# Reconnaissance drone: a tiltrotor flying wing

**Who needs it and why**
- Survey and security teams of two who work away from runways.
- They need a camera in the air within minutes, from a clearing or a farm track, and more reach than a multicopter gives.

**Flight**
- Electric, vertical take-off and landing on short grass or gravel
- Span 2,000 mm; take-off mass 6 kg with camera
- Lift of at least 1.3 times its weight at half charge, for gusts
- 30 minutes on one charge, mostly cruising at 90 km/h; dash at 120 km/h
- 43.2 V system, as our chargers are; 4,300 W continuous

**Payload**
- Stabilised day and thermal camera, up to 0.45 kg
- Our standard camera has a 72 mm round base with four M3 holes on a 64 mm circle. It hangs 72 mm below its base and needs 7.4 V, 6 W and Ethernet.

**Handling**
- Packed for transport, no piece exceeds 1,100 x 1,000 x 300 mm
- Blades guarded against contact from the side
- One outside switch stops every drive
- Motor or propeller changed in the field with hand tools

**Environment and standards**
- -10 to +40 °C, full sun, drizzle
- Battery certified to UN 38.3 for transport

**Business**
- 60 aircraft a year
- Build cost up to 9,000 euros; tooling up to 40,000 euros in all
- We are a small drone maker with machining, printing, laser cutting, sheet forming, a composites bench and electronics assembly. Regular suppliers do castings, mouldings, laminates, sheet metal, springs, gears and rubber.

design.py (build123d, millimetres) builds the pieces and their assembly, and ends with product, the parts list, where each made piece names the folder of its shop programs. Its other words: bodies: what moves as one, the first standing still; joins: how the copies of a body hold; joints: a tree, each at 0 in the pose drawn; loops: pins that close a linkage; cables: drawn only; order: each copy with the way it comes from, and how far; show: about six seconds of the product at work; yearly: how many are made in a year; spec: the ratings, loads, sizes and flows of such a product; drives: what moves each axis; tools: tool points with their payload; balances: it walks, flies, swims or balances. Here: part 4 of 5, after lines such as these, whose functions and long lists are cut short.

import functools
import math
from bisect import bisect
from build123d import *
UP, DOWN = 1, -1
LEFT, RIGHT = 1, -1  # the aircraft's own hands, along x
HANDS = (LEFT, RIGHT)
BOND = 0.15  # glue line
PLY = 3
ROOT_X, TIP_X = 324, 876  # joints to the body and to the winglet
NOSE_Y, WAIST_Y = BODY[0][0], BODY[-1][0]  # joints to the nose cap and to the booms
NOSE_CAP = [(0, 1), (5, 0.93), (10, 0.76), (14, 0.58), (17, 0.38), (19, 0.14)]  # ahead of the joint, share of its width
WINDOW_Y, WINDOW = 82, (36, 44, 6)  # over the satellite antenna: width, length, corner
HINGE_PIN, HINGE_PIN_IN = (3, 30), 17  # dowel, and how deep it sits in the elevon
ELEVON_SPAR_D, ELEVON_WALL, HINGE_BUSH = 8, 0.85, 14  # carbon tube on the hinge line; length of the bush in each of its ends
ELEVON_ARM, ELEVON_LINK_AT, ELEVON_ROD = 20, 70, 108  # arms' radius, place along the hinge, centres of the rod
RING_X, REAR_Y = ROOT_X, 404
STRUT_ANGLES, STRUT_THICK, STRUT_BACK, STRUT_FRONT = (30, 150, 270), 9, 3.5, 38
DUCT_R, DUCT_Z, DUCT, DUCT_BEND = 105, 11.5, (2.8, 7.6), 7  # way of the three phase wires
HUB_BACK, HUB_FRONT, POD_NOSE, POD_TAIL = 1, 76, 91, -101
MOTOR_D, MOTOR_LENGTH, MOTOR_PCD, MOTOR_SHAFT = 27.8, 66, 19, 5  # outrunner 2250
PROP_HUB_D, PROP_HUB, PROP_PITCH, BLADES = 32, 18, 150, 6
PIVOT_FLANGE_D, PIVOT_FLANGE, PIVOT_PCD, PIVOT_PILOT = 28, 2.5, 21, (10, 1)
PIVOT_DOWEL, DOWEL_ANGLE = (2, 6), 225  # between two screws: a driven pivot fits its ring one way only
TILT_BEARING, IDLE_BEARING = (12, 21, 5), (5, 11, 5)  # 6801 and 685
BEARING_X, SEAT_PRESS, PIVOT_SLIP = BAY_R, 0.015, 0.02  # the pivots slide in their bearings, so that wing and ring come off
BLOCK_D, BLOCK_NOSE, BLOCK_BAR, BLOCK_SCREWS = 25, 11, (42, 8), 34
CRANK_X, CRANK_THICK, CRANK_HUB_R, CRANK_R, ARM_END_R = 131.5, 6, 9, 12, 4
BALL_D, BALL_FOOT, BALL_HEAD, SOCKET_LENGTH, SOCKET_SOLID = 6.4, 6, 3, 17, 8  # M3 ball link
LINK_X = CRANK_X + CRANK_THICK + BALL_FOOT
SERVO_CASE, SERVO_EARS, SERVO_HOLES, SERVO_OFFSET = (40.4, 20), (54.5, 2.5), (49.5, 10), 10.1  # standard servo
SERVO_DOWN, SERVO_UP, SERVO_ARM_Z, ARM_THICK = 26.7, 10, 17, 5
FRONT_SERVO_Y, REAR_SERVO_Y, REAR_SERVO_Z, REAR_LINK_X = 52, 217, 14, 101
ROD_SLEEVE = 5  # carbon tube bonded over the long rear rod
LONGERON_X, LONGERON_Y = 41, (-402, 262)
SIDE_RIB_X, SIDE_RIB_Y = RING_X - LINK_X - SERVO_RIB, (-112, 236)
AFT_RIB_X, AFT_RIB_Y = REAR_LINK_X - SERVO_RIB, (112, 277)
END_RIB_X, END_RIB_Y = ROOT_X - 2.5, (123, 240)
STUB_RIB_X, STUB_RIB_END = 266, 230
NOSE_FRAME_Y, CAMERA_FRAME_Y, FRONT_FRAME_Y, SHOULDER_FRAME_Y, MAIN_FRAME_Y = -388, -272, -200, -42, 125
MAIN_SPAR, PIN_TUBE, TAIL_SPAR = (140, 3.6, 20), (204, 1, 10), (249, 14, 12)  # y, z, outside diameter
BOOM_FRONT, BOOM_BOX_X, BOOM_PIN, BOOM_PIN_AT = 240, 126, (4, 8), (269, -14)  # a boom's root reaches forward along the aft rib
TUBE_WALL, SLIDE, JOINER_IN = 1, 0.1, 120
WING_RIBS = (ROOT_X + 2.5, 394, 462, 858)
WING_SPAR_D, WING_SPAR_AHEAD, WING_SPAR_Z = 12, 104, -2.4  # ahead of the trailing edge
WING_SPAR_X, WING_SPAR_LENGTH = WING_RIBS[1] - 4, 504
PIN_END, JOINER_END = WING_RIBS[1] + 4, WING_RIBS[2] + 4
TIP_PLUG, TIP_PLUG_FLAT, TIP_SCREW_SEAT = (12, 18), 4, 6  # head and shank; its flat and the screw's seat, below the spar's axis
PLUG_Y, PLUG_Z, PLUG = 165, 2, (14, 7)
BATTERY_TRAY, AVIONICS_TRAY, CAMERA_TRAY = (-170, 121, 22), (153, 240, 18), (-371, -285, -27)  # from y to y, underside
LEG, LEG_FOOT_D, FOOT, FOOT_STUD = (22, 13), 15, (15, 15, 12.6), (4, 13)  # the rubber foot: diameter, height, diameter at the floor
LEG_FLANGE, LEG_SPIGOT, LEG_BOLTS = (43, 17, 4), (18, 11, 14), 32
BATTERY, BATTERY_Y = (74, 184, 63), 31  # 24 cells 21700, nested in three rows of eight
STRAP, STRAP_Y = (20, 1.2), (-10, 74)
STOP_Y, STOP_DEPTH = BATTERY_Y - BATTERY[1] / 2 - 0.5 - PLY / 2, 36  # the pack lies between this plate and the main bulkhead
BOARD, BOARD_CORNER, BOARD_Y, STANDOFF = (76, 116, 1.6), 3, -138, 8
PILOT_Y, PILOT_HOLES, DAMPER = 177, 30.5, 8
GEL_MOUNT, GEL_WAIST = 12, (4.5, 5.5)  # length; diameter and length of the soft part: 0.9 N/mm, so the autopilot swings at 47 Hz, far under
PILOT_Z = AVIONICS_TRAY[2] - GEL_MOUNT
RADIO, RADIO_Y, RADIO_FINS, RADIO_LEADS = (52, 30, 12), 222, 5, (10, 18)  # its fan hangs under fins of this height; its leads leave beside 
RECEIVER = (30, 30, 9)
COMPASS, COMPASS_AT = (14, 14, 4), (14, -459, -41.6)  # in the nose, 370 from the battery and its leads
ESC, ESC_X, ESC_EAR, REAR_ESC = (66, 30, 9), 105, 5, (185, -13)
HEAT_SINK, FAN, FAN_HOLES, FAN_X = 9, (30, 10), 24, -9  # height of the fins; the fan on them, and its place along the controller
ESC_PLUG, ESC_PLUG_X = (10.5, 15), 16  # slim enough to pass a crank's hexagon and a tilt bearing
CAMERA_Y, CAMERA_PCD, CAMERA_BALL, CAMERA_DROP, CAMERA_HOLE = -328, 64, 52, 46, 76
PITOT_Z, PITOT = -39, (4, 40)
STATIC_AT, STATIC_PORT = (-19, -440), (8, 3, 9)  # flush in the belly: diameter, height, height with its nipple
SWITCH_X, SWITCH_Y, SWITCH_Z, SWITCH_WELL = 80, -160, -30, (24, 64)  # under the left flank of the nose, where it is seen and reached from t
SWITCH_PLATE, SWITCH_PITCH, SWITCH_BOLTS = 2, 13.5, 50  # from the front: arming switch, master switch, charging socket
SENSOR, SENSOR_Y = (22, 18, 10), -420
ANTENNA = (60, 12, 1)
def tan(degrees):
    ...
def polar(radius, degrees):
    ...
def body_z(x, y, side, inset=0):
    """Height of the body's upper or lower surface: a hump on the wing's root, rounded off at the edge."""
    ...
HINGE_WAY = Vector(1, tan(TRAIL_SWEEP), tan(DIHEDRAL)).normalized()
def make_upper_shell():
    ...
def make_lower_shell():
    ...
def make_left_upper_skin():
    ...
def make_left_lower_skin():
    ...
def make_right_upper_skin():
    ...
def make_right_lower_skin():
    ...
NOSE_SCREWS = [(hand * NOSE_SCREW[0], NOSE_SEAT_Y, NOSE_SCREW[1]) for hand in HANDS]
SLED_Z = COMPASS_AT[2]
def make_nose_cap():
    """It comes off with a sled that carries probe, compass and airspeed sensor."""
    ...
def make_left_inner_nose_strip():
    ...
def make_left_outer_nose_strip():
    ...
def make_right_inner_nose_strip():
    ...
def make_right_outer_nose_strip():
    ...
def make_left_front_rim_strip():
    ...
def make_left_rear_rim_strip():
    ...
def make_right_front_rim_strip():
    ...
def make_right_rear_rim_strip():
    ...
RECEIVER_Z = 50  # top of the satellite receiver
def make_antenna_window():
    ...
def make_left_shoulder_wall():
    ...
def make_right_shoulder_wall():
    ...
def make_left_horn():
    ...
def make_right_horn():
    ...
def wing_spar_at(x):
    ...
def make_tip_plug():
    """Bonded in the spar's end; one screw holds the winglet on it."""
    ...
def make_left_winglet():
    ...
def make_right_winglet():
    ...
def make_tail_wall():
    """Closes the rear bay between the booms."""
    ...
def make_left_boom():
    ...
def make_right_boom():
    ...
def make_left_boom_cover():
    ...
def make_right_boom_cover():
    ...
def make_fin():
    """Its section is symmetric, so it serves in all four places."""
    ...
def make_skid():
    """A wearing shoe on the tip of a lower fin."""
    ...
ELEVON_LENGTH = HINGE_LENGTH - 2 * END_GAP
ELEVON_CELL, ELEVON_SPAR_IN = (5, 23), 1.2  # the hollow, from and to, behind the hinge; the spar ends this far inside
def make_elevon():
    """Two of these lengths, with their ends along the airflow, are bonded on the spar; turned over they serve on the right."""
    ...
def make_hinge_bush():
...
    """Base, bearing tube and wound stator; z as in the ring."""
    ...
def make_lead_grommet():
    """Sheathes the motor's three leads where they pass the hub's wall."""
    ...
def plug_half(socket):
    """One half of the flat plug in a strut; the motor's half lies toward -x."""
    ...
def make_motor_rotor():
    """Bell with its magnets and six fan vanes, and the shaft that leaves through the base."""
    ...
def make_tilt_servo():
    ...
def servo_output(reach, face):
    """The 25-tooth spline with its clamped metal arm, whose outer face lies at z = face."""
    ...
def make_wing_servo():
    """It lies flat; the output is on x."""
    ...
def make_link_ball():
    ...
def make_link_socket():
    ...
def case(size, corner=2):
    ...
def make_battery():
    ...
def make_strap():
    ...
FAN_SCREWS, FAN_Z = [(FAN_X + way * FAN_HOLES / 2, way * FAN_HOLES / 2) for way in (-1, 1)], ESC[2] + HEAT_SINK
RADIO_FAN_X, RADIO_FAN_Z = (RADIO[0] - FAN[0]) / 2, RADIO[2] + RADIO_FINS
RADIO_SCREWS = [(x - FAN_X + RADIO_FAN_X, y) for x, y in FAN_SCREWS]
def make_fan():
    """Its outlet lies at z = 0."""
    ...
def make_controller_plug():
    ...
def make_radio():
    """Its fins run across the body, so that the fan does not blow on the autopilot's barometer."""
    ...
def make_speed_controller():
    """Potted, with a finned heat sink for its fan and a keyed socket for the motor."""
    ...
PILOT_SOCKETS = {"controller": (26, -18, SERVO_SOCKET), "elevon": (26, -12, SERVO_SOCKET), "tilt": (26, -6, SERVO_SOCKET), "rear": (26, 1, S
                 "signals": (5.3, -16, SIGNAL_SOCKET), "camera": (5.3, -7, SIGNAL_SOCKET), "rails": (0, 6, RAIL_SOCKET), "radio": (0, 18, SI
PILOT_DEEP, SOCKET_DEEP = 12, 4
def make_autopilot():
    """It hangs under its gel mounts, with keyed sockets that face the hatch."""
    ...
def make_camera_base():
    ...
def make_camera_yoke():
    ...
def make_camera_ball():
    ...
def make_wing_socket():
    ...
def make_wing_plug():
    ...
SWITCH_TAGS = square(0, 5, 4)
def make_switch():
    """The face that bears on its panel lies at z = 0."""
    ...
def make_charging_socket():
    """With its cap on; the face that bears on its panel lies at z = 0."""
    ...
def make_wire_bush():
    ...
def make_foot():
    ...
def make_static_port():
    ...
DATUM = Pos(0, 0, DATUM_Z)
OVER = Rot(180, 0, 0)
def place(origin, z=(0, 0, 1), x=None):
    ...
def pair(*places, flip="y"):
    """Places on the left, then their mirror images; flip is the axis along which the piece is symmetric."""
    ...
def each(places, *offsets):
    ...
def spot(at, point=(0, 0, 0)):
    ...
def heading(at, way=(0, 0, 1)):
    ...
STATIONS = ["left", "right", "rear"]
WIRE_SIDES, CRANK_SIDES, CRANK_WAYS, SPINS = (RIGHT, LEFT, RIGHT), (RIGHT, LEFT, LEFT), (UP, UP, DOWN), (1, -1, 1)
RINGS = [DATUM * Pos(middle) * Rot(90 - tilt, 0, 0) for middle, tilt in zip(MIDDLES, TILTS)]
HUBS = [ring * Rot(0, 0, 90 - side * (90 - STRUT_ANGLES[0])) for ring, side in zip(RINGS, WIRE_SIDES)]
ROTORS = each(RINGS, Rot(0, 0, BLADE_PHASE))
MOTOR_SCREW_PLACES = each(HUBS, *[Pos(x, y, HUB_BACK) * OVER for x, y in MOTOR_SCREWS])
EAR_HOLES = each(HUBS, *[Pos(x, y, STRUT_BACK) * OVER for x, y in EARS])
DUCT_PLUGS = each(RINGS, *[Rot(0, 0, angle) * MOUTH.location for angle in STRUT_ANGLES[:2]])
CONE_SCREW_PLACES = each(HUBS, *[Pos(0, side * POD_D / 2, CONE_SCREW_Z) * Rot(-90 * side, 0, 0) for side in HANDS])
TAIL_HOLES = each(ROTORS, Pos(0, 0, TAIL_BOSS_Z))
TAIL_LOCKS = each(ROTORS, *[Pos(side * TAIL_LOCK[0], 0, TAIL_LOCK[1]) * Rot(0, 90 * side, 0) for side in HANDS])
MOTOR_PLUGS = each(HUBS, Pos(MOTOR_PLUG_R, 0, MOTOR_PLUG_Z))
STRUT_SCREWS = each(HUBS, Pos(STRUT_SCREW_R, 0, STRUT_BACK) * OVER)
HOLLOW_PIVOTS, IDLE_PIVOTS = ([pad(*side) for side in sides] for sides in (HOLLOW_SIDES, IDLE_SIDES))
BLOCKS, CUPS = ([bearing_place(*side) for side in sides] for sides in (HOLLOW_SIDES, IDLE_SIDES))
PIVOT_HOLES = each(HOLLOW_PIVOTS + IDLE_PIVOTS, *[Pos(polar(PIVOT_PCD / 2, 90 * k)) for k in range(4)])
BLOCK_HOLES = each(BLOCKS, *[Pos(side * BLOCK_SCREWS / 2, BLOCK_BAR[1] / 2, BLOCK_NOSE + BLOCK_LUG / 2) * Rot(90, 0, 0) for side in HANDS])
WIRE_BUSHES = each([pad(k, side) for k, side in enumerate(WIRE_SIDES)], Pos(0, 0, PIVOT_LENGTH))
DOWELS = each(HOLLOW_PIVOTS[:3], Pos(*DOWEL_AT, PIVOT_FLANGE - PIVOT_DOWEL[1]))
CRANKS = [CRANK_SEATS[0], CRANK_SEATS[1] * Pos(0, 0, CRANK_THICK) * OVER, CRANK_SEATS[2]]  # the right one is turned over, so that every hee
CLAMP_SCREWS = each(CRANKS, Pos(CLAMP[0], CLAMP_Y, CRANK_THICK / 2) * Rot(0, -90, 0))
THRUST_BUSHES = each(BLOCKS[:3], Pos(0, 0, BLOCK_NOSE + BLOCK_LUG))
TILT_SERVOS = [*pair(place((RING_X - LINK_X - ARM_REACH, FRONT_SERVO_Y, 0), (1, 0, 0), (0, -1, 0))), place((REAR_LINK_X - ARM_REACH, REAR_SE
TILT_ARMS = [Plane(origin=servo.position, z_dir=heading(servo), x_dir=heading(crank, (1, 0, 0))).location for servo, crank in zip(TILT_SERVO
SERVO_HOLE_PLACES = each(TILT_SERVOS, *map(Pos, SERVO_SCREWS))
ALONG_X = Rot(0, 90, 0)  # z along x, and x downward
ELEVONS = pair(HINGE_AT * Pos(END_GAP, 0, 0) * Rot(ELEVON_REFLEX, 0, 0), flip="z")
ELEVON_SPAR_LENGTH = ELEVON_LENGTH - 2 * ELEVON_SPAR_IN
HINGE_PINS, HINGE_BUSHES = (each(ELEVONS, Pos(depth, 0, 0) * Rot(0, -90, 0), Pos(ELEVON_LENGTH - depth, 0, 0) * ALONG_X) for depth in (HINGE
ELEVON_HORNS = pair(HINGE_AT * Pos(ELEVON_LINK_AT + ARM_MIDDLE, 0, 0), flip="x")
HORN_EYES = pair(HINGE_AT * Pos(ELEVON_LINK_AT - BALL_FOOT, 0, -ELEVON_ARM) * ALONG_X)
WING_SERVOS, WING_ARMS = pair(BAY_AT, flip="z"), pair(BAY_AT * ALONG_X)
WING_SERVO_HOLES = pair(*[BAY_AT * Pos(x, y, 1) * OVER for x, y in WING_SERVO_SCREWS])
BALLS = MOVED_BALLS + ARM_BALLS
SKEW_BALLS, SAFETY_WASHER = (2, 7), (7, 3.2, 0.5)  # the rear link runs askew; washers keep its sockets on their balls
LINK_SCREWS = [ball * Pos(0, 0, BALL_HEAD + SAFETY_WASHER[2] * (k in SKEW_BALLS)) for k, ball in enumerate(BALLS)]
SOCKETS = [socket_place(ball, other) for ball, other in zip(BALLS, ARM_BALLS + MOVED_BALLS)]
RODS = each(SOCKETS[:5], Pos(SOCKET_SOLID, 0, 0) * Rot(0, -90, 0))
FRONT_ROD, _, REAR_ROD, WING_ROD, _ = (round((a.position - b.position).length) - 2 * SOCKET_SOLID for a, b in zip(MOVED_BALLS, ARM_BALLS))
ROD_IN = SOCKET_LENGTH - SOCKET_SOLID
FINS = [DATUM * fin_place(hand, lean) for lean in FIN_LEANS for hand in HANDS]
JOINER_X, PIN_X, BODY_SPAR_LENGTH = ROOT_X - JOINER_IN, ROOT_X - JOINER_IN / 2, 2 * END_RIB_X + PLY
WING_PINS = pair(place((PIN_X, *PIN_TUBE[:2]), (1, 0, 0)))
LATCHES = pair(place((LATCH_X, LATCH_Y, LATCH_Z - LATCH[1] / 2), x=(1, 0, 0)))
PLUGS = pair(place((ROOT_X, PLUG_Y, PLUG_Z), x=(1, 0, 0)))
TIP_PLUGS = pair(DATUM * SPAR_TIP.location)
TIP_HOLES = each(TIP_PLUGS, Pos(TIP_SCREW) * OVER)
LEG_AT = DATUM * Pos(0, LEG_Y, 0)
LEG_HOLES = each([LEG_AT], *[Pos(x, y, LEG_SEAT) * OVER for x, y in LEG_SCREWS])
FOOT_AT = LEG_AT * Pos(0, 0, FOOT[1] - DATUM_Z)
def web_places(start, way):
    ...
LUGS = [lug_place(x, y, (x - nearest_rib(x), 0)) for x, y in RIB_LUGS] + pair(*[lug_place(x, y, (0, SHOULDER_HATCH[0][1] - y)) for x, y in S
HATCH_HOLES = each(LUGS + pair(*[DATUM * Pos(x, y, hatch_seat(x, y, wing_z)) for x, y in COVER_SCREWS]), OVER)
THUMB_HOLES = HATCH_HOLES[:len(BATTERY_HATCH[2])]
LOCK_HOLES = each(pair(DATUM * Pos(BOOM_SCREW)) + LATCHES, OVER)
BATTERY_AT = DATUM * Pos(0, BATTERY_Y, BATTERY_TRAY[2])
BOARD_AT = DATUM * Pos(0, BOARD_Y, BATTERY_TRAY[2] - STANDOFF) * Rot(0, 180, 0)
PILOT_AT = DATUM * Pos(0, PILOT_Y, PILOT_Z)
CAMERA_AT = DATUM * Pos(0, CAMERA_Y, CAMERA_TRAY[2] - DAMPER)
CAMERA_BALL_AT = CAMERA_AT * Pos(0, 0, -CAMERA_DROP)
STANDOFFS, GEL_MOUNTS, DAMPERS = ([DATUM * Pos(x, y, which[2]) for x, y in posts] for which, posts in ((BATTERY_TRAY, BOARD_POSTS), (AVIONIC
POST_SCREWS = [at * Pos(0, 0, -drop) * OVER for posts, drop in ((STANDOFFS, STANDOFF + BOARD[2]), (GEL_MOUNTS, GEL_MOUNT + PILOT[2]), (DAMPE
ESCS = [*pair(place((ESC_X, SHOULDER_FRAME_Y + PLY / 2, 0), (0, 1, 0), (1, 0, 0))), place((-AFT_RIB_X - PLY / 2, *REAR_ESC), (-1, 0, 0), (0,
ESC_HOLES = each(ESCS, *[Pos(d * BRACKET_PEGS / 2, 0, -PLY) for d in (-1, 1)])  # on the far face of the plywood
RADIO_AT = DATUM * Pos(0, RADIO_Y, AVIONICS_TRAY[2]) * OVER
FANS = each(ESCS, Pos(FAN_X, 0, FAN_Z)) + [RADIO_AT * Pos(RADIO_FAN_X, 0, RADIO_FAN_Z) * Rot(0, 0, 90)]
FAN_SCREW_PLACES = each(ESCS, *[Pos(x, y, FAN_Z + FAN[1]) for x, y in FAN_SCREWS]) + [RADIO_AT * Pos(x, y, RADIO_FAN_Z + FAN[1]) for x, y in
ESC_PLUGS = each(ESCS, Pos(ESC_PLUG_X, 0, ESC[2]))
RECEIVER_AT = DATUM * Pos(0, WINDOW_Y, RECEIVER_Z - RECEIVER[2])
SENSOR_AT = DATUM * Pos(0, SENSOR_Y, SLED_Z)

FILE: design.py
NOSE_HOLES = [place(at, (0, -1, 0)) for at in NOSE_SCREWS]
PROBE_AT = place((0, NOSE_Y - NOSE_CAP[-1][0] + 1, PITOT_Z), (0, 1, 0))
PORT_Z = body_z(*STATIC_AT, DOWN)
PORT_AT = place((*STATIC_AT, PORT_Z), (PORT_Z - body_z(STATIC_AT[0] + 1, STATIC_AT[1], DOWN), PORT_Z - body_z(STATIC_AT[0], STATIC_AT[1] + 1, DOWN), 1))
SWITCHES, PLATE_HOLES = ([DATUM * Pos(at) * OVER for at in holes] for holes in (SWITCH_HOLES, SWITCH_SCREWS))
ANTENNA_Y, ANTENNA_Z = 206, 31
ANTENNAS = [DATUM * Pos(0, ANTENNA_Y, AVIONICS_TRAY[2] + PLY), place((LONGERON_X - PLY / 2, 185, ANTENNA_Z), (-1, 0, 0), (0, 1, 0))]


# ---------------------------------------------------------------- Wiring

POWER_D, PAIR_D, PHASE_D, RAIL_D, TRUNK_D, CORE_D, HOSE_D = 8, 3.4, 2.2, 6, 3, 1.1, 4
PHASE_PITCH, CORE_PITCH, BEND = 2.4, 1.2, 3.2  # side by side; bend radius in diameters
SERVO_CORES, SIGNAL_CORES = ("brown", "red", "orange"), ("black", "white")
HIGH_LANE, MIDDLE_LANE, LOW_LANE = 6, -17, -27  # heights at which the leads pass the aft ribs and cross under the spars
# Plugs on the power board, in its own frame: middle, and the way from minus to plus
BOARD_PLUGS = {"battery": ((0, 50), (-1, 0)), "left": ((-32, 18), (0, -1)), "right": ((32, 18), (0, -1)), "rear": ((32, -2), (0, -1)),
               "servo rails": ((-3, -19), (1, 0)), "autopilot": ((-19, 39.5), (-1, 0)), "switch": ((21, -21), (1, 0)), "camera": ((32, -28), (1, 0))}
POLE_PITCH, BATTERY_PITCH, PIN_PITCH = 7.2, 20, 1.25  # XT60, battery leads, JST GH


def numbers(vector):
    return [round(value, 3) for value in vector]


def run(body, points, d, at=DATUM):
    """Straight lengths from point to point, joined by bends."""
    points = [spot(at, point) for point in points]
    ways = [(b - a).normalized() for a, b in zip(points, points[1:])]
    stations = [(points[0], ways[0])]
    for corner, before, after in zip(points[1:], ways, ways[1:]):
        back = BEND * d * tan(before.get_angle(after) / 2)
        stations += [(corner - before * back, before), (corner + after * back, after)]
    stations.append((points[-1], ways[-1]))
    return [(body, point, way) for k, (point, way) in enumerate(stations) if k == 0 or (point - stations[k - 1][0]).length > 0.3]


def wire(d, colour, stations):
    return {"d": d, "finish": f"{colour} {'plastic' if d == PHASE_D else 'rubber'}", "through": [[body, numbers(point), numbers(way)] for body, point, way in stations]}


def cable(d, colour, points, hand=LEFT, beyond=()):
    return wire(d, colour, run("frame", [(hand * x, y, z) for x, y, z in points], d) + list(beyond))


def ribbon(colours, points, hand=LEFT, facing=(0, 0, 1)):
    """A flat lead: its cores lie side by side; facing: the way that its flat side looks where it starts."""
    stations = run("frame", [(hand * x, y, z) for x, y, z in points], CORE_D + CORE_PITCH * 0.75)
    across = [stations[0][2].cross(Vector(facing)).normalized()]
    for (_, _, before), (_, _, after) in zip(stations, stations[1:]):
        across.append(across[-1] - (before + after) * (across[-1].dot(after) / (1 + before.dot(after))))
    return [wire(CORE_D, colour, [(body, point + side * (CORE_PITCH * (k - (len(colours) - 1) / 2)), way) for (body, point, way), side in zip(stations, across)]) for k, colour in enumerate(colours)]


def from_board(plug, down_to, pole=0):
    (x, y), (u, v) = BOARD_PLUGS[plug]
    x, y, z = spot(BOARD_AT, (x + pole * u, y + pole * v, BOARD[2])) - DATUM.position
    return [(abs(x) if u == 0 else x, y, z), (abs(x) if u == 0 else x, y, down_to)]


def to_pilot(socket, z):
    x, y, _ = PILOT_SOCKETS[socket]
    return [(x, PILOT_Y + y, z), (x, PILOT_Y + y, PILOT_Z - PILOT_DEEP)]


def row_y(socket):
    return PILOT_Y + PILOT_SOCKETS[socket][1]


def to_bank(socket):
    """Through an aft rib's window and a longeron's, to a servo socket."""
    return [(x, row_y(socket), z) for x, z in ((104, HIGH_LANE), (62, HIGH_LANE), (44, MIDDLE_LANE))] + to_pilot(socket, MIDDLE_LANE)


def lane(x, y, socket):
    """Aft along the outside of a longeron, to the autopilot."""
    return [(x, y, LOW_LANE), (x, row_y(socket), LOW_LANE), *to_pilot(socket, LOW_LANE)]


def in_ring(k, z):
    """A phase wire from the pivot's mouth, along the duct in rim and strut, to the socket there."""
    side, strut = WIRE_SIDES[k], STRUT_ANGLES[0]
    rim = [(*polar(DUCT_R + 0.15, a), duct_z(a) + z) for a in (0, 7, 11, 15.5, 20, 24, strut)]
    points = [(BEARING_X + 2, 0, z), *rim, *[(*polar(r, strut), height + z) for r, height in DUCT_RUN[-2::-1]]]
    return run(f"{STATIONS[k]} ring", [(side * x, y, z) for x, y, z in points], PHASE_D, RINGS[k])


def fan_lead(fan, drop):
    """From the fan's side to the side of what it cools."""
    points = [(0, -FAN[0] / 2 - out, z) for out, z in ((0, 1), (7, 1), (7, -drop), (0, -drop))]
    return ribbon(("red", "black"), [spot(fan, point) - DATUM.position for point in points], facing=heading(fan))


def switch_leads():
    """The arming switch is wired to the board; master switch and charging socket to the pack's protection board."""
    (_, arming_y, _), (_, master_y, _), (_, socket_y, _) = SWITCH_HOLES
    front, under, top, leads = BATTERY_Y - BATTERY[1] / 2, LOW_LANE - 7, SWITCH_Z + 15, []
    for pin, (u, v) in enumerate(sorted(SWITCH_TAGS, key=lambda tag: -tag[1])):
        z = -7 + math.copysign(1, u)
        start = from_board("switch", z, (pin - 1.5) * PIN_PITCH)
        leads.append(cable(CORE_D, ("red", "white")[pin // 2], [*start, (start[1][0], arming_y + v, z), (SWITCH_X + u, arming_y + v, z), (SWITCH_X + u, arming_y + v, top)]))
    for u, v in SWITCH_TAGS[1::2]:
        x, y = SWITCH_X + u, -105 + u / 2
        leads.append(cable(CORE_D, "yellow", [(29 + u / 2, front, under), (29 + u / 2, y, under), (x, y, under), (x, y, 2), (x, master_y + v, 2), (x, master_y + v, top)]))
    return leads + [cable(TRUNK_D, "black", [(24, front, under), (24, -112, under), (SWITCH_X, -112, under), (SWITCH_X, -112, -3), (SWITCH_X, socket_y, -3), (SWITCH_X, socket_y, top)])]


def harness():
    esc_y, esc_in, rear_x, rear_z, rear_in = SHOULDER_FRAME_Y + PLY / 2 + ESC[2] / 2, ESC_X - ESC[0] / 2, AFT_RIB_X + PLY / 2 + ESC[2] / 2, REAR_ESC[1], REAR_ESC[0] - ESC[0] / 2
    plug_x, plug_y, rear_plug_y, plug_out = ESC_X + ESC_PLUG_X, esc_y + ESC[2] / 2 + ESC_PLUG[1], REAR_ESC[0] + ESC_PLUG_X, rear_x + ESC[2] / 2 + ESC_PLUG[1]
    servo_x, servo_end = SIDE_RIB_X - 16, SERVO_OFFSET + SERVO_CASE[0] / 2
    cables = switch_leads() + [core for fan in FANS[:3] for core in fan_lead(fan, HEAT_SINK + ESC[2] / 2)] + fan_lead(FANS[3], RADIO_FINS + RADIO[2] / 2)
    for pole, colour in ((1, "red"), (-1, "black")):
        start = from_board("battery", LOW_LANE, pole * BATTERY_PITCH / 2)
        cables.append(cable(POWER_D, colour, [*start, (start[1][0], BATTERY_Y - BATTERY[1] / 2, LOW_LANE)]))
        for hand, station in zip(HANDS, STATIONS):
            start, x, z = from_board(station, -17, pole * POLE_PITCH / 2), 58 + 3 * pole, 2 - 4 * pole
            cables.append(cable(PAIR_D, colour, [*start, (x, start[1][1], -17), (x, -76, -17), (x, -52, z), (x, esc_y, z), (esc_in, esc_y, z)], hand))
        start, x, z = from_board("rear", -20, pole * POLE_PITCH / 2), 66 + 2.5 * pole, rear_z - 4 * pole
        cables.append(cable(PAIR_D, colour, [*start, (x, start[1][1], -20), (x, -90, -24), (x, 6, -24), (rear_x + 2, 100, z), (rear_x + 2, rear_in, z)], RIGHT))
    for z, colour in zip((-PHASE_PITCH, 0, PHASE_PITCH), ("blue", "yellow", "orange")):
        for k, hand in enumerate(HANDS):
            twisted = polar(z, 135)
            points = [(plug_x, plug_y, z), (plug_x, 0, z), (SIDE_RIB_X + 8, 0, z), (RING_X - LINK_X, *twisted), (RING_X - CRANK_X, *twisted)]
            cables.append(cable(PHASE_D, colour, points, hand, in_ring(k, z)))
        points = [(x, rear_plug_y, rear_z + z) for x in (plug_out, plug_out + 9)] + [(118, 312, z), (132, 356, z), (LINK_X + 2, 378, z), (LINK_X + 2, REAR_Y, z), (CRANK_X + 5, REAR_Y, z)]
        cables.append(cable(PHASE_D, colour, points, RIGHT, in_ring(2, z)))
        cables += [wire(PHASE_D, colour, run(f"{station} ring", [(r, 0, height + z) for r, height in LEAD_RUN], PHASE_D, hub)) for station, hub in zip(STATIONS, HUBS)]
    for hand in HANDS:
        cables += [
            *ribbon(SIGNAL_CORES, [(esc_in, esc_y + 2, -10), (59.5, esc_y + 2, -10), (59.5, 100, MIDDLE_LANE), (59.5, row_y("controller"), MIDDLE_LANE), *to_pilot("controller", MIDDLE_LANE)], hand),
            *ribbon(SERVO_CORES, [(servo_x, FRONT_SERVO_Y + servo_end, 0), (servo_x, 92, 0), *((x, y, MIDDLE_LANE) for x, y in ((servo_x, 116), (servo_x, row_y("tilt")), (120, row_y("tilt")))), *to_bank("tilt")], hand),
            *ribbon(SERVO_CORES, [(ROOT_X - 10, PLUG_Y, PLUG_Z), (120, PLUG_Y, PLUG_Z), *to_bank("elevon")], hand),
            *ribbon(SERVO_CORES, LEAD_WAY, hand),
        ]
    rail, supply, camera = from_board("servo rails", LOW_LANE), from_board("autopilot", LOW_LANE), from_board("camera", -12)
    sensor_top, sensor_front, sensor_back, aft_x = SLED_Z + SENSOR[2], SENSOR_Y - SENSOR[1] / 2, SENSOR_Y + SENSOR[1] / 2, AFT_RIB_X - 16
    camera_z, radio_z, compass_z, hose_z = CAMERA_TRAY[2] - DAMPER, AVIONICS_TRAY[2] - RADIO[2], SLED_Z + COMPASS[2] / 2, sensor_top - 2.4
    control, video, power = ((x, CAMERA_Y + y) for x, y in (polar(1.8, angle) for angle in (150, 30, 270)))  # side by side in the grommet
    nipple = [spot(PORT_AT, (0, 0, STATIC_PORT[2] + d)) - DATUM.position for d in (0, 14)]
    return cables + [
        *ribbon(SIGNAL_CORES, [(rear_x, 192, rear_z + ESC[1] / 2), (rear_x, 192, 12), (58, 192, 12), (48, row_y("rear"), MIDDLE_LANE), *to_pilot("rear", MIDDLE_LANE)], RIGHT, facing=(1, 0, 0)),
        *ribbon(SERVO_CORES, [(aft_x, REAR_SERVO_Y - servo_end, REAR_SERVO_Z), (aft_x, row_y("rear"), REAR_SERVO_Z), (aft_x, row_y("rear"), MIDDLE_LANE), *to_pilot("rear", MIDDLE_LANE)]),
        cable(RAIL_D, "red", rail + lane(58, rail[1][1], "rails")),
        cable(TRUNK_D, "grey", supply + lane(51, supply[1][1], "signals")),
        cable(TRUNK_D, "grey", [(-5, SENSOR_Y, sensor_top), (-5, SENSOR_Y, -20), (-10, -400, -20), (-10, -300, -20), (8, -262, -20), (8, -211.5, LOW_LANE), *lane(48.5, -211.5, "signals")], RIGHT),
        cable(TRUNK_D, "grey", [(*control, camera_z), (*control, -12), (16, -262, -16), (16, -215.5, LOW_LANE), *lane(52.5, -215.5, "camera")], RIGHT),
        cable(TRUNK_D, "blue", [(*video, camera_z), (*video, -12), (21, -262, -16), (21, -219.5, LOW_LANE), (56.5, -219.5, LOW_LANE), (56.5, 180, LOW_LANE), (56.5, 202, MIDDLE_LANE),
                                (56.5, RADIO_Y - 4, MIDDLE_LANE), (RADIO_LEADS[1], RADIO_Y - 4, MIDDLE_LANE), (RADIO_LEADS[1], RADIO_Y - 4, radio_z)], RIGHT),
        cable(TRUNK_D, "red", [*camera, (-26, -215, -12), (-26, -262, -8), (*power, -8), (*power, camera_z)]),
        cable(TRUNK_D, "grey", [(0, WINDOW_Y, RECEIVER_Z - RECEIVER[2]), (0, WINDOW_Y, 31), (0, PILOT_Y, 31), (0, PILOT_Y, PILOT_Z)]),
        cable(TRUNK_D, "grey", [(RADIO_LEADS[0], RADIO_Y - 4, radio_z), (RADIO_LEADS[0], RADIO_Y - 4, MIDDLE_LANE), *to_pilot("radio", MIDDLE_LANE)], RIGHT),
        cable(TRUNK_D, "grey", [(COMPASS_AT[0], COMPASS_AT[1] + COMPASS[1] / 2, compass_z), (COMPASS_AT[0], -447, compass_z), (7, -434, compass_z), (7, sensor_front, compass_z)]),
        cable(CORE_D, "black", [(-3, RADIO_Y, AVIONICS_TRAY[2]), (-3, RADIO_Y, ANTENNA_Z - 2), (-3, ANTENNA_Y, ANTENNA_Z - 2), (-3, ANTENNA_Y, AVIONICS_TRAY[2] + PLY + ANTENNA[2])]),
        cable(CORE_D, "black", [(3, RADIO_Y, AVIONICS_TRAY[2]), (3, RADIO_Y, ANTENNA_Z), (20, ANTENNA_Y, ANTENNA_Z), (LONGERON_X - PLY / 2 - ANTENNA[2], ANTENNA_Y, ANTENNA_Z)]),
        cable(HOSE_D, "white", [(0, spot(PROBE_AT, (0, 0, PITOT[1])).Y, PITOT_Z), (0, sensor_front, PITOT_Z)]),
        cable(HOSE_D, "white", [*nipple, (nipple[1].X, -397, hose_z), (8, -397, hose_z), (8, sensor_back, hose_z)]),  # its loop lets the nose cap come off
    ]


if __name__ == "__main__":
    fin, skid, elevon, elevon_horn, lug, latch, latch_seat = make_fin(), make_skid(), make_elevon(), make_elevon_horn(), make_hatch_lug(), make_wing_latch(), make_latch_seat()
    ring, hub, nose_cone, tail_cone, left_propeller = make_ring(), make_motor_hub(), make_nose_cone(), make_tail_cone(), make_left_propeller()
    hollow_pivot, idle_pivot, bearing_block, cup, crank, bracket = make_hollow_pivot(), make_idle_pivot(), make_bearing_block(), make_bearing_cup(), make_crank(), make_servo_bracket()
    longeron, side_rib, aft_rib, stub_rib, end_rib, rear_web = make_longeron(), make_side_rib(), make_aft_rib(), make_stub_rib(), make_end_rib(), make_rear_web()
    root_rib, neck_rib, horn_rib, tip_rib = make_root_rib(), make_neck_rib(), make_horn_rib(), make_tip_rib()
    spider, strut_cover, lead_grommet, motor_plug, motor_socket = make_spider(), make_strut_cover(), make_lead_grommet(), plug_half(socket=False), plug_half(socket=True)
    fan, controller_plug, gel_mount, thumb_screw, switch = make_fan(), make_controller_plug(), make_gel_mount(), make_thumb_screw(), make_switch()
    stator, rotor, esc, tip_plug = make_motor_stator(), make_motor_rotor(), make_speed_controller(), make_tip_plug()
    hinge_bush, duct_plug, dowel, insert_m5, switch_nut = make_hinge_bush(), make_duct_plug(), tube(PIVOT_DOWEL[0], 0, PIVOT_DOWEL[1]), insert(MOTOR_SHAFT, 6), nut(SWITCH_BUSH, 10, 2)
    propeller_bush, thrust_bush, safety_washer, boom_pin = make_propeller_bush(), make_thrust_bush(), tube(*SAFETY_WASHER), tube(BOOM_PIN[0], 0, BOOM_PIN[1])
    tilt_servo, tilt_arm, wing_servo, wing_arm = make_tilt_servo(), servo_output(CRANK_R, SERVO_ARM_Z), make_wing_servo(), servo_output(ELEVON_ARM, -BALL_FOOT)
    ball, socket, wing_socket, wing_plug, strap, antenna = make_link_ball(), make_link_socket(), make_wing_socket(), make_wing_plug(), make_strap(), case(ANTENNA)
    tilt_outer, tilt_inner, idle_outer, idle_inner = (bearing_ring(size, outer) for size in (TILT_BEARING, IDLE_BEARING) for outer in (True, False))
    m3x6, m3x8, m3x12, m3x14 = (button_screw(3, length) for length in (6, 8, 12, 14))
    m25x6, sunk_m25x6, sunk_m3x6, tapping_screw = button_screw(2.5, 6), sunk_screw(2.5, 6), sunk_screw(3, 6), make_tapping_screw()
    insert_m25, insert_m3, nut_m3, nut_m5, washer = insert(2.5, 4), insert(3, 4), nut(3, 5.5, 2.4, 1.6), nut(5, 8, 4.7, 1.5), tube(10, 5.3, 1)
    standoff, damper, wire_bush, hinge_pin = post(rubber=False), post(rubber=True), make_wire_bush(), tube(HINGE_PIN[0], 0, HINGE_PIN[1])
    main_spar = tube(MAIN_SPAR[2], MAIN_SPAR[2] - 2 * TUBE_WALL, BODY_SPAR_LENGTH, -BODY_SPAR_LENGTH / 2)
    pin_tube = tube(PIN_TUBE[2], PIN_TUBE[2] - 2 * TUBE_WALL, BODY_SPAR_LENGTH / 2 - PIN_X)
    joiner = tube(MAIN_SPAR[2] - 2 * TUBE_WALL - SLIDE, MAIN_SPAR[2] - 4 * TUBE_WALL, JOINER_END - JOINER_X, lead_in=0.6)
    wing_pin, wing_spar = tube(PIN_TUBE[2] - 2 * TUBE_WALL - SLIDE, 0, PIN_END - PIN_X, lead_in=1), tube(WING_SPAR_D, WING_SPAR_D - 2 * TUBE_WALL, WING_SPAR_LENGTH)
    tail_spar, elevon_spar = tube(TAIL_SPAR[2], TAIL_SPAR[2] - 2 * TUBE_WALL, 2 * BOOM_BOX_X, -BOOM_BOX_X), tube(ELEVON_SPAR_D, ELEVON_SPAR_D - 2 * TUBE_WALL, ELEVON_SPAR_LENGTH)
    front_rod, rear_rod, wing_rod = (tube(3, 0, length, -length) for length in (FRONT_ROD, REAR_ROD, WING_ROD))

    assembly = Compound(children=[
        DATUM * make_upper_shell(),  # Upper shell-1
        DATUM * make_lower_shell(),  # Lower shell-1
        DATUM * make_left_upper_skin(),  # Left upper skin-1
        DATUM * make_left_lower_skin(),  # Left lower skin-1
        DATUM * make_right_upper_skin(),  # Right upper skin-1
        DATUM * make_right_lower_skin(),  # Right lower skin-1
        DATUM * make_left_inner_nose_strip(),  # Left inner nose strip-1
        DATUM * make_right_inner_nose_strip(),  # Right inner nose strip-1
        DATUM * make_left_outer_nose_strip(),  # Left outer nose strip-1
        DATUM * make_right_outer_nose_strip(),  # Right outer nose strip-1
        DATUM * make_left_front_rim_strip(),  # Left front rim strip-1
        DATUM * make_right_front_rim_strip(),  # Right front rim strip-1
        DATUM * make_left_rear_rim_strip(),  # Left rear rim strip-1
        DATUM * make_right_rear_rim_strip(),  # Right rear rim strip-1
        DATUM * make_nose_cap(),  # Nose cap-1
        *[at * insert_m3 for at in NOSE_HOLES],  # Nose insert
        *[at * m3x8 for at in each(NOSE_HOLES, Pos(0, 0, 4))],  # Nose screw
        DATUM * make_antenna_window(),  # Antenna window-1
        DATUM * make_left_shoulder_wall(),  # Left shoulder wall-1
        DATUM * make_right_shoulder_wall(),  # Right shoulder wall-1
        DATUM * make_tail_wall(),  # Tail wall-1
        DATUM * make_left_horn(),  # Left horn-1
        DATUM * make_right_horn(),  # Right horn-1
        DATUM * make_left_winglet(),  # Left winglet-1
        DATUM * make_right_winglet(),  # Right winglet-1
        DATUM * make_left_boom(),  # Left boom-1
        DATUM * make_right_boom(),  # Right boom-1
        DATUM * make_left_boom_cover(),  # Left boom cover-1
        DATUM * make_right_boom_cover(),  # Right boom cover-1
        *[at * fin for at in FINS],  # Fin
        *[at * skid for at in FINS[2:]],  # Skid
        LEG_AT * make_nose_leg(),  # Nose leg-1
        LEG_AT * make_leg_mount(),  # Leg mount-1
        FOOT_AT * make_foot(),  # Foot-1
        FOOT_AT * OVER * insert(FOOT_STUD[0], 6),  # Foot insert-1
        *[at * insert_m3 for at in LEG_HOLES],  # Leg insert
        *[at * m3x8 for at in each(LEG_HOLES, Pos(0, 0, LEG_FLANGE[2]))],  # Leg screw
        *[DATUM * Pos(hand * LONGERON_X, 0, 0) * longeron for hand in HANDS],  # Longeron
        *[DATUM * Pos(hand * SIDE_RIB_X, 0, 0) * side_rib for hand in HANDS],  # Side rib
        *[DATUM * Pos(hand * AFT_RIB_X, 0, 0) * aft_rib for hand in HANDS],  # Aft rib
        *[DATUM * Pos(hand * STUB_RIB_X, 0, 0) * stub_rib for hand in HANDS],  # Stub rib
        *[DATUM * Pos(hand * END_RIB_X, 0, 0) * end_rib for hand in HANDS],  # End rib
        DATUM * Pos(0, NOSE_FRAME_Y, 0) * make_nose_bulkhead(),  # Nose bulkhead-1
        DATUM * Pos(0, CAMERA_FRAME_Y, 0) * make_camera_bulkhead(),  # Camera bulkhead-1
        DATUM * Pos(0, FRONT_FRAME_Y, 0) * make_front_bulkhead(),  # Front bulkhead-1
        DATUM * Pos(0, SHOULDER_FRAME_Y, 0) * make_shoulder_bulkhead(),  # Shoulder bulkhead-1
        DATUM * Pos(0, MAIN_FRAME_Y, 0) * make_main_bulkhead(),  # Main bulkhead-1
        DATUM * Pos(0, 0, BATTERY_TRAY[2]) * make_battery_tray(),  # Battery tray-1
        DATUM * Pos(0, 0, AVIONICS_TRAY[2]) * make_avionics_tray(),  # Avionics tray-1
        DATUM * Pos(0, 0, CAMERA_TRAY[2]) * make_camera_tray(),  # Camera tray-1
        DATUM * make_camera_well(),  # Camera well-1
        DATUM * Pos(0, CAMERA_Y, CAMERA_TRAY[2]) * make_tray_grommet(),  # Tray grommet-1
        DATUM * Pos(0, STOP_Y, 0) * make_battery_stop(),  # Battery stop-1
        place((0, *MAIN_SPAR[:2]), (1, 0, 0)) * main_spar,  # Main spar-1
        place((0, *TAIL_SPAR[:2]), (1, 0, 0)) * tail_spar,  # Tail spar-1
        *[at * boom_pin for at in pair(place((AFT_RIB_X - PLY / 2, *BOOM_PIN_AT), (1, 0, 0)))],  # Boom pin
        *[at * pin_tube for at in WING_PINS],  # Pin tube
        *[DATUM * Pos(hand * WING_RIBS[0], 0, 0) * root_rib for hand in HANDS],  # Root rib
        *[DATUM * Pos(hand * WING_RIBS[1], 0, 0) * neck_rib for hand in HANDS],  # Neck rib
        *[DATUM * Pos(hand * WING_RIBS[2], 0, 0) * horn_rib for hand in HANDS],  # Horn rib
        *[DATUM * Pos(hand * WING_RIBS[3], 0, 0) * tip_rib for hand in HANDS],  # Tip rib
        DATUM * make_left_wing_core(),  # Left wing core-1
        DATUM * make_right_wing_core(),  # Right wing core-1
        *[at * rear_web for at in web_places(COVE_START, COVE_WAY)],  # Rear web
        *[at * joiner for at in pair(place((JOINER_X, *MAIN_SPAR[:2]), (1, 0, 0)))],  # Joiner
        *[at * wing_pin for at in WING_PINS],  # Wing pin
        *[at * wing_spar for at in pair(place(wing_spar_at(WING_SPAR_X), HINGE_WAY))],  # Wing spar
        *[at * tip_plug for at in TIP_PLUGS],  # Tip plug
        *[at * insert_m3 for at in TIP_HOLES],  # Tip insert
        *[at * m3x6 for at in each(TIP_HOLES, Pos(0, 0, TIP_SCREW_SEAT - TIP_PLUG_FLAT))],  # Winglet screw
        *[at * latch for at in LATCHES],  # Wing latch
        *[at * latch_seat for at in LATCHES],  # Latch seat
        *[at * wing_socket for at in PLUGS],  # Wing socket
        *[at * wing_plug for at in PLUGS],  # Wing plug
        *[at * insert_m3 for at in LOCK_HOLES],  # Lock insert
        *[at * m3x8 for at in each(LOCK_HOLES, Pos(0, 0, 4))],  # Lock screw
        DATUM * make_battery_hatch(),  # Battery hatch-1

        DATUM * make_avionics_hatch(),  # Avionics hatch-1
        DATUM * make_left_shoulder_hatch(),  # Left shoulder hatch-1
        DATUM * make_right_shoulder_hatch(),  # Right shoulder hatch-1
        DATUM * make_left_servo_cover(),  # Left servo cover-1
        DATUM * make_right_servo_cover(),  # Right servo cover-1
        *[at * lug for at in LUGS + each(ESC_HOLES, Rot(180, 0, 90))],  # Hatch lug
        *[at * insert_m3 for at in HATCH_HOLES],  # Hatch insert
        *[at * thumb_screw for at in each(THUMB_HOLES, Pos(0, 0, 2))],  # Thumb screw
        *[at * m3x6 for at in each(HATCH_HOLES[len(THUMB_HOLES):], Pos(0, 0, 2))],  # Hatch screw
        *[at * ring for at in RINGS],  # Ring
        *[at * spider for at in HUBS],  # Spider
        *[at * strut_cover for at in HUBS],  # Strut cover
        *[at * tapping_screw for at in STRUT_SCREWS],  # Strut screw
        *[at * motor_socket for at in MOTOR_PLUGS],  # Motor socket
        *[at * motor_plug for at in MOTOR_PLUGS],  # Motor plug
        *[at * duct_plug for at in DUCT_PLUGS],  # Duct plug
        *[at * hub for at in HUBS],  # Motor hub
        *[at * insert_m25 for at in EAR_HOLES],  # Hub insert
        *[at * sunk_m25x6 for at in each(EAR_HOLES, Pos(0, 0, STRUT_BACK - HUB_BACK))],  # Hub screw
        *[at * stator for at in HUBS],  # Motor stator
        *[at * rotor for at in ROTORS],  # Motor rotor
        *[at * lead_grommet for at in HUBS],  # Lead grommet
        *[at * sunk_m3x6 for at in MOTOR_SCREW_PLACES],  # Motor screw
        *[at * nose_cone for at in HUBS],  # Nose cone
        *[at * tapping_screw for at in CONE_SCREW_PLACES],  # Cone screw
        *[at * left_propeller for at in ROTORS[::2]],  # Left propeller
        ROTORS[1] * make_right_propeller(),  # Right propeller-1
        *[at * propeller_bush for at in ROTORS],  # Propeller bush
        *[at * washer for at in each(ROTORS, Pos(0, 0, -PROP_HUB) * OVER)],  # Propeller washer
        *[at * nut_m5 for at in each(ROTORS, Pos(0, 0, -PROP_HUB - 1) * OVER)],  # Propeller nut
        *[at * tail_cone for at in ROTORS],  # Tail cone
        *[at * insert_m5 for at in TAIL_HOLES],  # Tail insert
        *[at * tapping_screw for at in TAIL_LOCKS],  # Tail screw
        *[at * hollow_pivot for at in HOLLOW_PIVOTS[:3]],  # Hollow pivot
        *[at * dowel for at in DOWELS],  # Pivot dowel
        HOLLOW_PIVOTS[3] * make_wire_pivot(),  # Wire pivot-1
        *[at * idle_pivot for at in IDLE_PIVOTS],  # Idle pivot
        *[at * wire_bush for at in WIRE_BUSHES],  # Wire bush
        *[at * insert_m25 for at in PIVOT_HOLES],  # Ring insert
        *[at * sunk_m25x6 for at in each(PIVOT_HOLES, Pos(0, 0, PIVOT_FLANGE))],  # Pivot screw
        *[at * bearing_block for at in BLOCKS],  # Bearing block
        *[at * tilt_outer for at in BLOCKS],  # Tilt bearing outer ring
        *[at * tilt_inner for at in BLOCKS],  # Tilt bearing inner ring
        *[at * insert_m3 for at in BLOCK_HOLES],  # Block insert
        *[at * m3x12 for at in each(BLOCK_HOLES, Pos(0, 0, BLOCK_BAR[1]))],  # Block screw
        *[at * cup for at in CUPS],  # Bearing cup
        *[at * idle_outer for at in CUPS],  # Idle bearing outer ring
        *[at * idle_inner for at in CUPS],  # Idle bearing inner ring
        *[at * crank for at in CRANKS],  # Crank
        *[at * m3x14 for at in CLAMP_SCREWS],  # Clamp screw
        *[at * thrust_bush for at in THRUST_BUSHES],  # Thrust bush
        *[at * bracket for at in TILT_SERVOS],  # Servo bracket
        *[at * insert_m3 for at in SERVO_HOLE_PLACES],  # Bracket insert
        *[at * tilt_servo for at in TILT_SERVOS],  # Tilt servo
        *[at * tilt_arm for at in TILT_ARMS],  # Tilt servo arm
        *[at * m3x6 for at in each(SERVO_HOLE_PLACES, Pos(0, 0, SERVO_EARS[1]))],  # Tilt servo screw
        *[at * elevon for at in each(ELEVONS, Pos(), Pos(ELEVON_LENGTH / 2, 0, 0))],  # Elevon
        *[at * elevon_spar for at in each(ELEVONS, Pos(ELEVON_SPAR_IN, 0, 0) * ALONG_X)],  # Elevon spar
        *[at * hinge_bush for at in HINGE_BUSHES],  # Hinge bush
        *[at * hinge_pin for at in HINGE_PINS],  # Hinge pin
        DATUM * make_left_hinge_block(),  # Left hinge block-1
        DATUM * make_right_hinge_block(),  # Right hinge block-1
        *[at * elevon_horn for at in ELEVON_HORNS],  # Elevon horn
        *[at * insert_m3 for at in HORN_EYES],  # Horn insert
        DATUM * make_left_servo_tray(),  # Left servo tray-1
        DATUM * make_right_servo_tray(),  # Right servo tray-1
        *[at * wing_servo for at in WING_SERVOS],  # Wing servo
        *[at * wing_arm for at in WING_ARMS],  # Wing servo arm
        *[at * insert_m25 for at in WING_SERVO_HOLES],  # Tray insert
        *[at * m25x6 for at in each(WING_SERVO_HOLES, Pos(0, 0, 2))],  # Wing servo screw
        *[at * ball for at in BALLS],  # Link ball
        *[at * socket for at in SOCKETS],  # Link socket
        *[at * m3x14 for at in LINK_SCREWS],  # Link screw
        *[BALLS[k] * Pos(0, 0, BALL_HEAD) * safety_washer for k in SKEW_BALLS],  # Safety washer
        *[at * front_rod for at in RODS[:2]],  # Front rod
        RODS[2] * rear_rod,  # Rear rod-1
        RODS[2] * tube(ROD_SLEEVE, 3 + BOND, REAR_ROD - 2 * ROD_IN, ROD_IN - REAR_ROD),  # Rod sleeve-1
        *[at * wing_rod for at in RODS[3:]],  # Elevon rod
        BATTERY_AT * make_battery(),  # Battery-1
        *[DATUM * Pos(0, y, BATTERY_TRAY[2]) * strap for y in STRAP_Y],  # Battery strap
        BOARD_AT * make_power_board(),  # Power board-1
        *[at * standoff for at in STANDOFFS],  # Standoff
        *[at * damper for at in DAMPERS],  # Damper
        *[at * gel_mount for at in GEL_MOUNTS],  # Gel mount
        *[at * nut_m3 for at in each(STANDOFFS + GEL_MOUNTS + DAMPERS, Pos(0, 0, PLY))],  # Post nut
        *[at * m3x6 for at in POST_SCREWS],  # Post screw
        *[at * esc for at in ESCS],  # Speed controller
        *[at * insert_m3 for at in ESC_HOLES],  # Controller insert
        *[at * m3x12 for at in each(ESC_HOLES, Pos(0, 0, PLY + ESC_EAR))],  # Controller screw
        *[at * controller_plug for at in ESC_PLUGS],  # Controller plug
        *[at * fan for at in FANS],  # Fan
        *[at * m3x14 for at in FAN_SCREW_PLACES],  # Fan screw
        PILOT_AT * make_autopilot(),  # Autopilot-1
        RADIO_AT * make_radio(),  # Radio-1
        *[at * antenna for at in ANTENNAS],  # Radio antenna
        RECEIVER_AT * case(RECEIVER),  # Satellite receiver-1
        SENSOR_AT * case(SENSOR),  # Airspeed sensor-1
        PROBE_AT * tube(PITOT[0], PITOT[0] / 2, PITOT[1]),  # Airspeed probe-1
        PORT_AT * make_static_port(),  # Static port-1
        DATUM * Pos(COMPASS_AT) * case(COMPASS),  # Compass-1
        DATUM * make_switch_well(),  # Switch well-1
        *[at * insert_m3 for at in PLATE_HOLES],  # Plate insert
        DATUM * make_switch_plate(),  # Switch plate-1
        *[at * m3x6 for at in each(PLATE_HOLES, Pos(0, 0, SWITCH_PLATE))],  # Plate screw
        SWITCHES[0] * switch,  # Arming switch-1
        SWITCHES[1] * switch,  # Master switch-1
        *[at * switch_nut for at in each(SWITCHES[:2], Pos(0, 0, SWITCH_PLATE))],  # Switch nut
        SWITCHES[2] * make_charging_socket(),  # Charging socket-1
        SWITCHES[2] * Pos(0, 0, SWITCH_PLATE) * nut(SOCKET_BUSH, 10, 2),  # Socket nut-1
        CAMERA_AT * make_camera_base(),  # Camera base-1
        CAMERA_AT * make_camera_yoke(),  # Camera yoke-1
        CAMERA_BALL_AT * make_camera_ball(),  # Camera ball-1
    ])


# ---------------------------------------------------------------- The product

DARK = "#2b2c30 paint"
SIDES = ("Left", "Right")
X, Y, Z = Vector(1, 0, 0), Vector(0, 1, 0), Vector(0, 0, 1)


def made(material, finish, *names):
    return {name: {"folder": name.lower().replace(" ", "_"), "material": material, "finish": finish} for name in names}


def sided(*names):
    return [f"{side} {name}" for name in names for side in SIDES]


def stock(size, *names, **more):
    return {name: {"bought": size, **more} for name in names}


def unit(what, material, finish, grams, *threads):
    return {"bought": what, "material": material, "finish": finish, "grams": grams, **({"threads": list(threads)} if threads else {})}


def thread(d, pitch, start, way, length, male=False):
    return {"male": male, "d": d, "pitch": pitch, "from": list(start), "to": numbers(Vector(start) + way * length)}


def tapped(start, way, length):
    return thread(3, 0.5, start, way, length)


def carbon(size, grams):
    return unit(f"carbon fibre {size}", "carbon fibre", "black plastic", grams)


MOTOR = "brushless outrunner motor 2250 with fan vanes and lead grommet, 540 KV, 12S, 44 A continuous with air through it, 57 A for 10 s, M5 shaft"
MOTOR_POLES = "3 poles, 3 mm contacts, 40 A, 60 A peak"
SWITCH = "sealed latching push-button switch, two poles, M7 bush, 60 V 0.2 A"
TILT_SERVO = "hobby servo standard 65 g, digital, 270 deg, 3.2 N m, 7.4 V"
THIN_SERVO = "thin wing servo 10 mm, digital, metal gears, 0.9 N m, 7.4 V"
CAMERA = "gimbal camera with two brushless motors, day and thermal, Ethernet video, 7.4 V 6 W"
POST_THREADS = (thread(3, 0.5, (0, 0, 0), Z, 8, male=True), tapped((0, 0, -DAMPER), Z, 5.5))
BULKHEADS = ["Nose bulkhead", "Camera bulkhead", "Front bulkhead", "Shoulder bulkhead", "Main bulkhead"]
TRAYS = ["Battery tray", "Avionics tray", "Camera tray"]
BODY_RIBS = ["Longeron", "Side rib", "Aft rib", "Stub rib", "End rib"]
RIBS = ["Root rib", "Neck rib", "Horn rib", "Tip rib"]
NOSE_STRIPS, RIM_STRIPS = ["inner nose strip", "outer nose strip"], ["front rim strip", "rear rim strip"]

PIECES = {
    **made("ASA", DARK, "Upper shell", "Lower shell", *sided("upper skin", "lower skin"), "Ring"),
    **made("PA12", DARK, "Nose cap", "Tail wall", "Fin", "Skid", "Nose leg", "Nose cone", "Tail cone", "Battery hatch", "Avionics hatch", "Switch well", "Elevon", "Elevon horn", "Duct plug",
           "Spider", "Strut cover", "Switch plate", "Camera well", *sided("shoulder wall", "horn", "winglet", "boom", "boom cover", "shoulder hatch", "servo cover")),
    **made("PA12", "#d8d8d4 plastic", "Antenna window"),
    **made("PA12", "dark grey plastic", "Hatch lug", "Servo bracket", "Wing latch", "Latch seat", "Tip plug", "Leg mount", "Hinge bush", *sided("servo tray", "hinge block", *NOSE_STRIPS, *RIM_STRIPS)),
    **made("PA6-GF30", "black plastic", *sided("propeller")),
    **made("plywood", "birch", *BULKHEADS, *TRAYS, *BODY_RIBS, *RIBS, "Battery stop"),
    **made("plywood", DARK, "Rear web"),
    **made("aluminium 6061-T6", DARK, "Motor hub"),
    **made("aluminium 6061-T6", "aluminium", "Bearing block", "Bearing cup", "Crank", "Propeller bush"),
    **made("aluminium 7075-T6", "black anodised aluminium", "Hollow pivot", "Wire pivot", "Idle pivot"),
    **made("FR4", "green plastic", "Power board"),
    **stock("ISO7380 M3x6", "Hatch screw", "Winglet screw", "Tilt servo screw", "Post screw", "Plate screw", finish="blackened steel"),
    **stock("ISO7380 M3x8", "Lock screw", "Leg screw", finish="blackened steel"),
    **stock("ISO7380 M3x8", "Nose screw", material="stainless steel 316", finish="blackened steel"),  # not magnetic, beside the compass
    **stock("ISO7380 M3x12", "Block screw", "Controller screw"),
    **stock("ISO7380 M3x14", "Link screw", "Clamp screw", "Fan screw"),
    **stock("ISO7380 M2.5x6", "Wing servo screw"),
    **stock("ISO10642 M2.5x6", "Pivot screw", "Hub screw", finish="blackened steel"),
    **stock("ISO10642 M3x6", "Motor screw"),
    **stock("TAPPING 2.2x6.5", "Cone screw", "Strut screw", "Tail screw", finish="blackened steel"),
    **stock("ISO10511 M3", "Post nut"),
    **stock("ISO7040 M5", "Propeller nut"),
    **stock("ISO7089 M5", "Propeller washer"),
    **stock("ISO7089 M3", "Safety washer"),
    **stock("INSERT M2.5x4", "Ring insert", "Hub insert", "Tray insert"),
    **stock("INSERT M3x4", "Lock insert", "Hatch insert", "Block insert", "Bracket insert", "Horn insert", "Tip insert", "Controller insert", "Leg insert", "Nose insert", "Plate insert"),
    **stock("INSERT M4x6", "Foot insert"),
    **stock("INSERT M5x6", "Tail insert"),
    **stock("ISO2338 2x6", "Pivot dowel"),
    **stock("ISO2338 3x30", "Hinge pin"),
    **stock("ISO2338 4x8", "Boom pin"),
    **stock(f"ROD M3x{FRONT_ROD}", "Front rod"),
    **stock(f"ROD M3x{REAR_ROD}", "Rear rod"),
    **stock(f"ROD M3x{WING_ROD}", "Elevon rod"),
    **stock("BEARING 6801", "Tilt bearing outer ring", "Tilt bearing inner ring"),
    **stock("BEARING 685", "Idle bearing outer ring", "Idle bearing inner ring"),
    "Main spar": carbon("tube 20 x 18", 60),
    "Pin tube": carbon("tube 10 x 8", 2.6),
    "Joiner": carbon("tube 18 x 16, ground to slide", 21),
    "Wing pin": carbon("rod 8, ground to slide", 10),
    "Wing spar": carbon("tube 12 x 10", 27),
    "Tail spar": carbon("tube 12 x 10", 13.5),
    "Elevon spar": carbon("tube 8 x 6", 15),
    "Rod sleeve": carbon("tube 5 x 3.15", 3),
    **{name: unit("rigid two-part polyurethane foam, 32 kg/m3, poured", "foam", "cream plastic", 53) for name in sided("wing core")},
    "Thumb screw": unit("knurled thumb screw DIN 464 M3 x 6", "aluminium", "black anodised aluminium", 1.3, thread(3, 0.5, (0, 0, 0), -Z, 6, male=True)),
    "Tray grommet": unit("rubber grommet 7 x 10 for a 3 wall", "rubber", "black rubber", 0.5),
    "Foot": unit("rubber foot with stud 15 x 15, M4 x 13, 9 kg", "rubber", "black rubber", 5.1, thread(4, 0.7, (0, 0, 0), Z, FOOT_STUD[1], male=True)),
    "Thrust bush": unit("flanged plain bush 12 x 14 x 9, flange 20, plastic", "filled pa6 with solid lubricant", "dark grey plastic", 0.77),
    "Motor stator": unit(MOTOR, "aluminium", "black paint", 115, *[tapped((x, y, STRUT_BACK), Z, MOTOR_THREAD) for x, y in MOTOR_SCREWS]),
    "Motor rotor": unit(MOTOR, "steel", "black paint", 79, thread(5, 0.8, (0, 0, SHAFT_END), Z, -SHAFT_END - PROP_HUB + 2, male=True)),
    "Lead grommet": unit(MOTOR, "silicone", "black rubber", 0.1),
    "Motor plug": unit(f"keyed flat plug, {MOTOR_POLES}", "PA6", "yellow plastic", 2),
    "Motor socket": unit(f"keyed flat socket, {MOTOR_POLES}", "PA6", "yellow plastic", 2),
    "Controller plug": unit(f"keyed round plug, {MOTOR_POLES}", "PA6", "yellow plastic", 3),
    "Tilt servo": unit(TILT_SERVO, "aluminium", "black paint", 63),
    "Tilt servo arm": unit(TILT_SERVO, "aluminium", "red paint", 4, tapped((CRANK_R, 0, SERVO_ARM_Z), -Z, ARM_THICK)),
    "Wing servo": unit(THIN_SERVO, "aluminium", "black paint", 26),
    "Wing servo arm": unit(THIN_SERVO, "aluminium", "black paint", 4, tapped((ELEVON_ARM, 0, -BALL_FOOT), -Z, ARM_THICK)),
    "Wire bush": unit("barbed nylon cable bush for an 8.5 hole", "PA6", "black plastic", 0.2),
    "Link ball": unit("ball link M3", "brass", "brass", 1),
    "Link socket": unit("ball link M3", "PA6", "black plastic", 0.6, tapped((SOCKET_LENGTH, 0, 0), -X, SOCKET_LENGTH - SOCKET_SOLID)),
    "Battery": unit("lithium-ion battery pack 12S2P 21700, 43.2 V 10 Ah 100 A, 120 A for 10 s, with slow 125 A fuse, thermistor, 6 AWG leads and anti-spark plug for 100 A continuous, and a balancing protection board with leads for a master switch and for charging", "PVC", "blue plastic", 1775),
    "Battery strap": {**unit("hook-and-loop battery strap 20 wide", "webbing", "black fabric", 6), "flexible": True},
    "Standoff": unit("standoff M3 x 8, male and female", "brass", "brass", 1.8, *POST_THREADS),
    "Damper": unit("rubber vibration mount 8 x 8, M3 stud and M3 socket", "rubber", "black rubber", 1.4, *POST_THREADS),
    "Gel mount": unit("silicone gel vibration mount 8 x 12 for 10 g, 0.9 N/mm, M3 stud and M3 socket", "silicone", "grey rubber", 1.2, POST_THREADS[0], tapped((0, 0, -GEL_MOUNT), Z, 4.8)),
    "Speed controller": unit("potted brushless speed controller 12S 60 A, opto-isolated input, current limit, keyed motor socket, heat sink, 5 V fan outlet", "aluminium", "black paint", 56,
                             *[tapped((x, y, FAN_Z), -Z, 6) for x, y in FAN_SCREWS]),
    "Fan": unit("heat-sink fan 30 x 10 with ball bearings, 5 V 0.7 W, 7 m3/h in free air", "PBT-GF30", "black plastic", 9),
    "Autopilot": unit("autopilot 5 V 2 W, two inertial units, barometer, 12 outputs, on a carrier with four servo banks of 7 A, holes 30.5", "ABS", "dark grey plastic", 40),
    "Radio": unit("data and video radio with Ethernet input, heat sink and 5 V fan outlet, 5 V 5 W", "aluminium", "aluminium", 41,
                  *[tapped((x, y, RADIO_FAN_Z), -Z, RADIO_FINS) for x, y in RADIO_SCREWS]),
    "Radio antenna": unit("self-adhesive strip antenna with coaxial lead", "PET", "black plastic", 2),
    "Satellite receiver": unit("satellite receiver with patch antenna, 5 V 0.3 W", "ABS", "light grey plastic", 15),
    "Compass": unit("magnetometer module 5 V 0.01 W", "ABS", "black plastic", 1.5),
    "Airspeed sensor": unit("differential pressure sensor 5 V 0.02 W", "ABS", "black plastic", 4),
    "Airspeed probe": unit("pitot tube 4 x 40", "aluminium", "black paint", 1),
    "Static port": unit("flush static port 8 with hose nipple", "aluminium", "black paint", 0.5),
    "Arming switch": unit(SWITCH, "PA6", "red plastic", 3, thread(SWITCH_BUSH, 0.75, (0, 0, 0), Z, 6, male=True)),
    "Master switch": unit(SWITCH, "PA6", "black plastic", 3, thread(SWITCH_BUSH, 0.75, (0, 0, 0), Z, 6, male=True)),
    "Switch nut": unit("panel nut M7 x 0.75", "brass", "nickel", 0.8, thread(SWITCH_BUSH, 0.75, (0, 0, 0), Z, 2)),
    "Charging socket": unit("sealed M8 panel socket with cap, 60 V 4 A", "PA6", "black plastic", 4, thread(SOCKET_BUSH, 1, (0, 0, 0), Z, 6, male=True)),
    "Socket nut": unit("panel nut M8 x 1", "brass", "nickel", 0.6, thread(SOCKET_BUSH, 1, (0, 0, 0), Z, 2)),
    "Wing socket": unit("keyed panel socket, 3 poles, 10 A", "PA6", "green plastic", 1.5),
    "Wing plug": unit("keyed panel plug, 3 poles, 10 A", "PA6", "green plastic", 1.5),
    "Camera base": unit(CAMERA, "aluminium", "black paint", 70),
    "Camera yoke": unit(CAMERA, "aluminium", "black paint", 60),
    "Camera ball": unit(CAMERA, "aluminium", "dark grey paint", 120),
}


def one(name, k=0):
    return f"{name}-{k + 1}"


def set_of(name, count, k=0):
    """The k-th set of so many copies."""
    return [one(name, count * k + n) for n in range(count)]
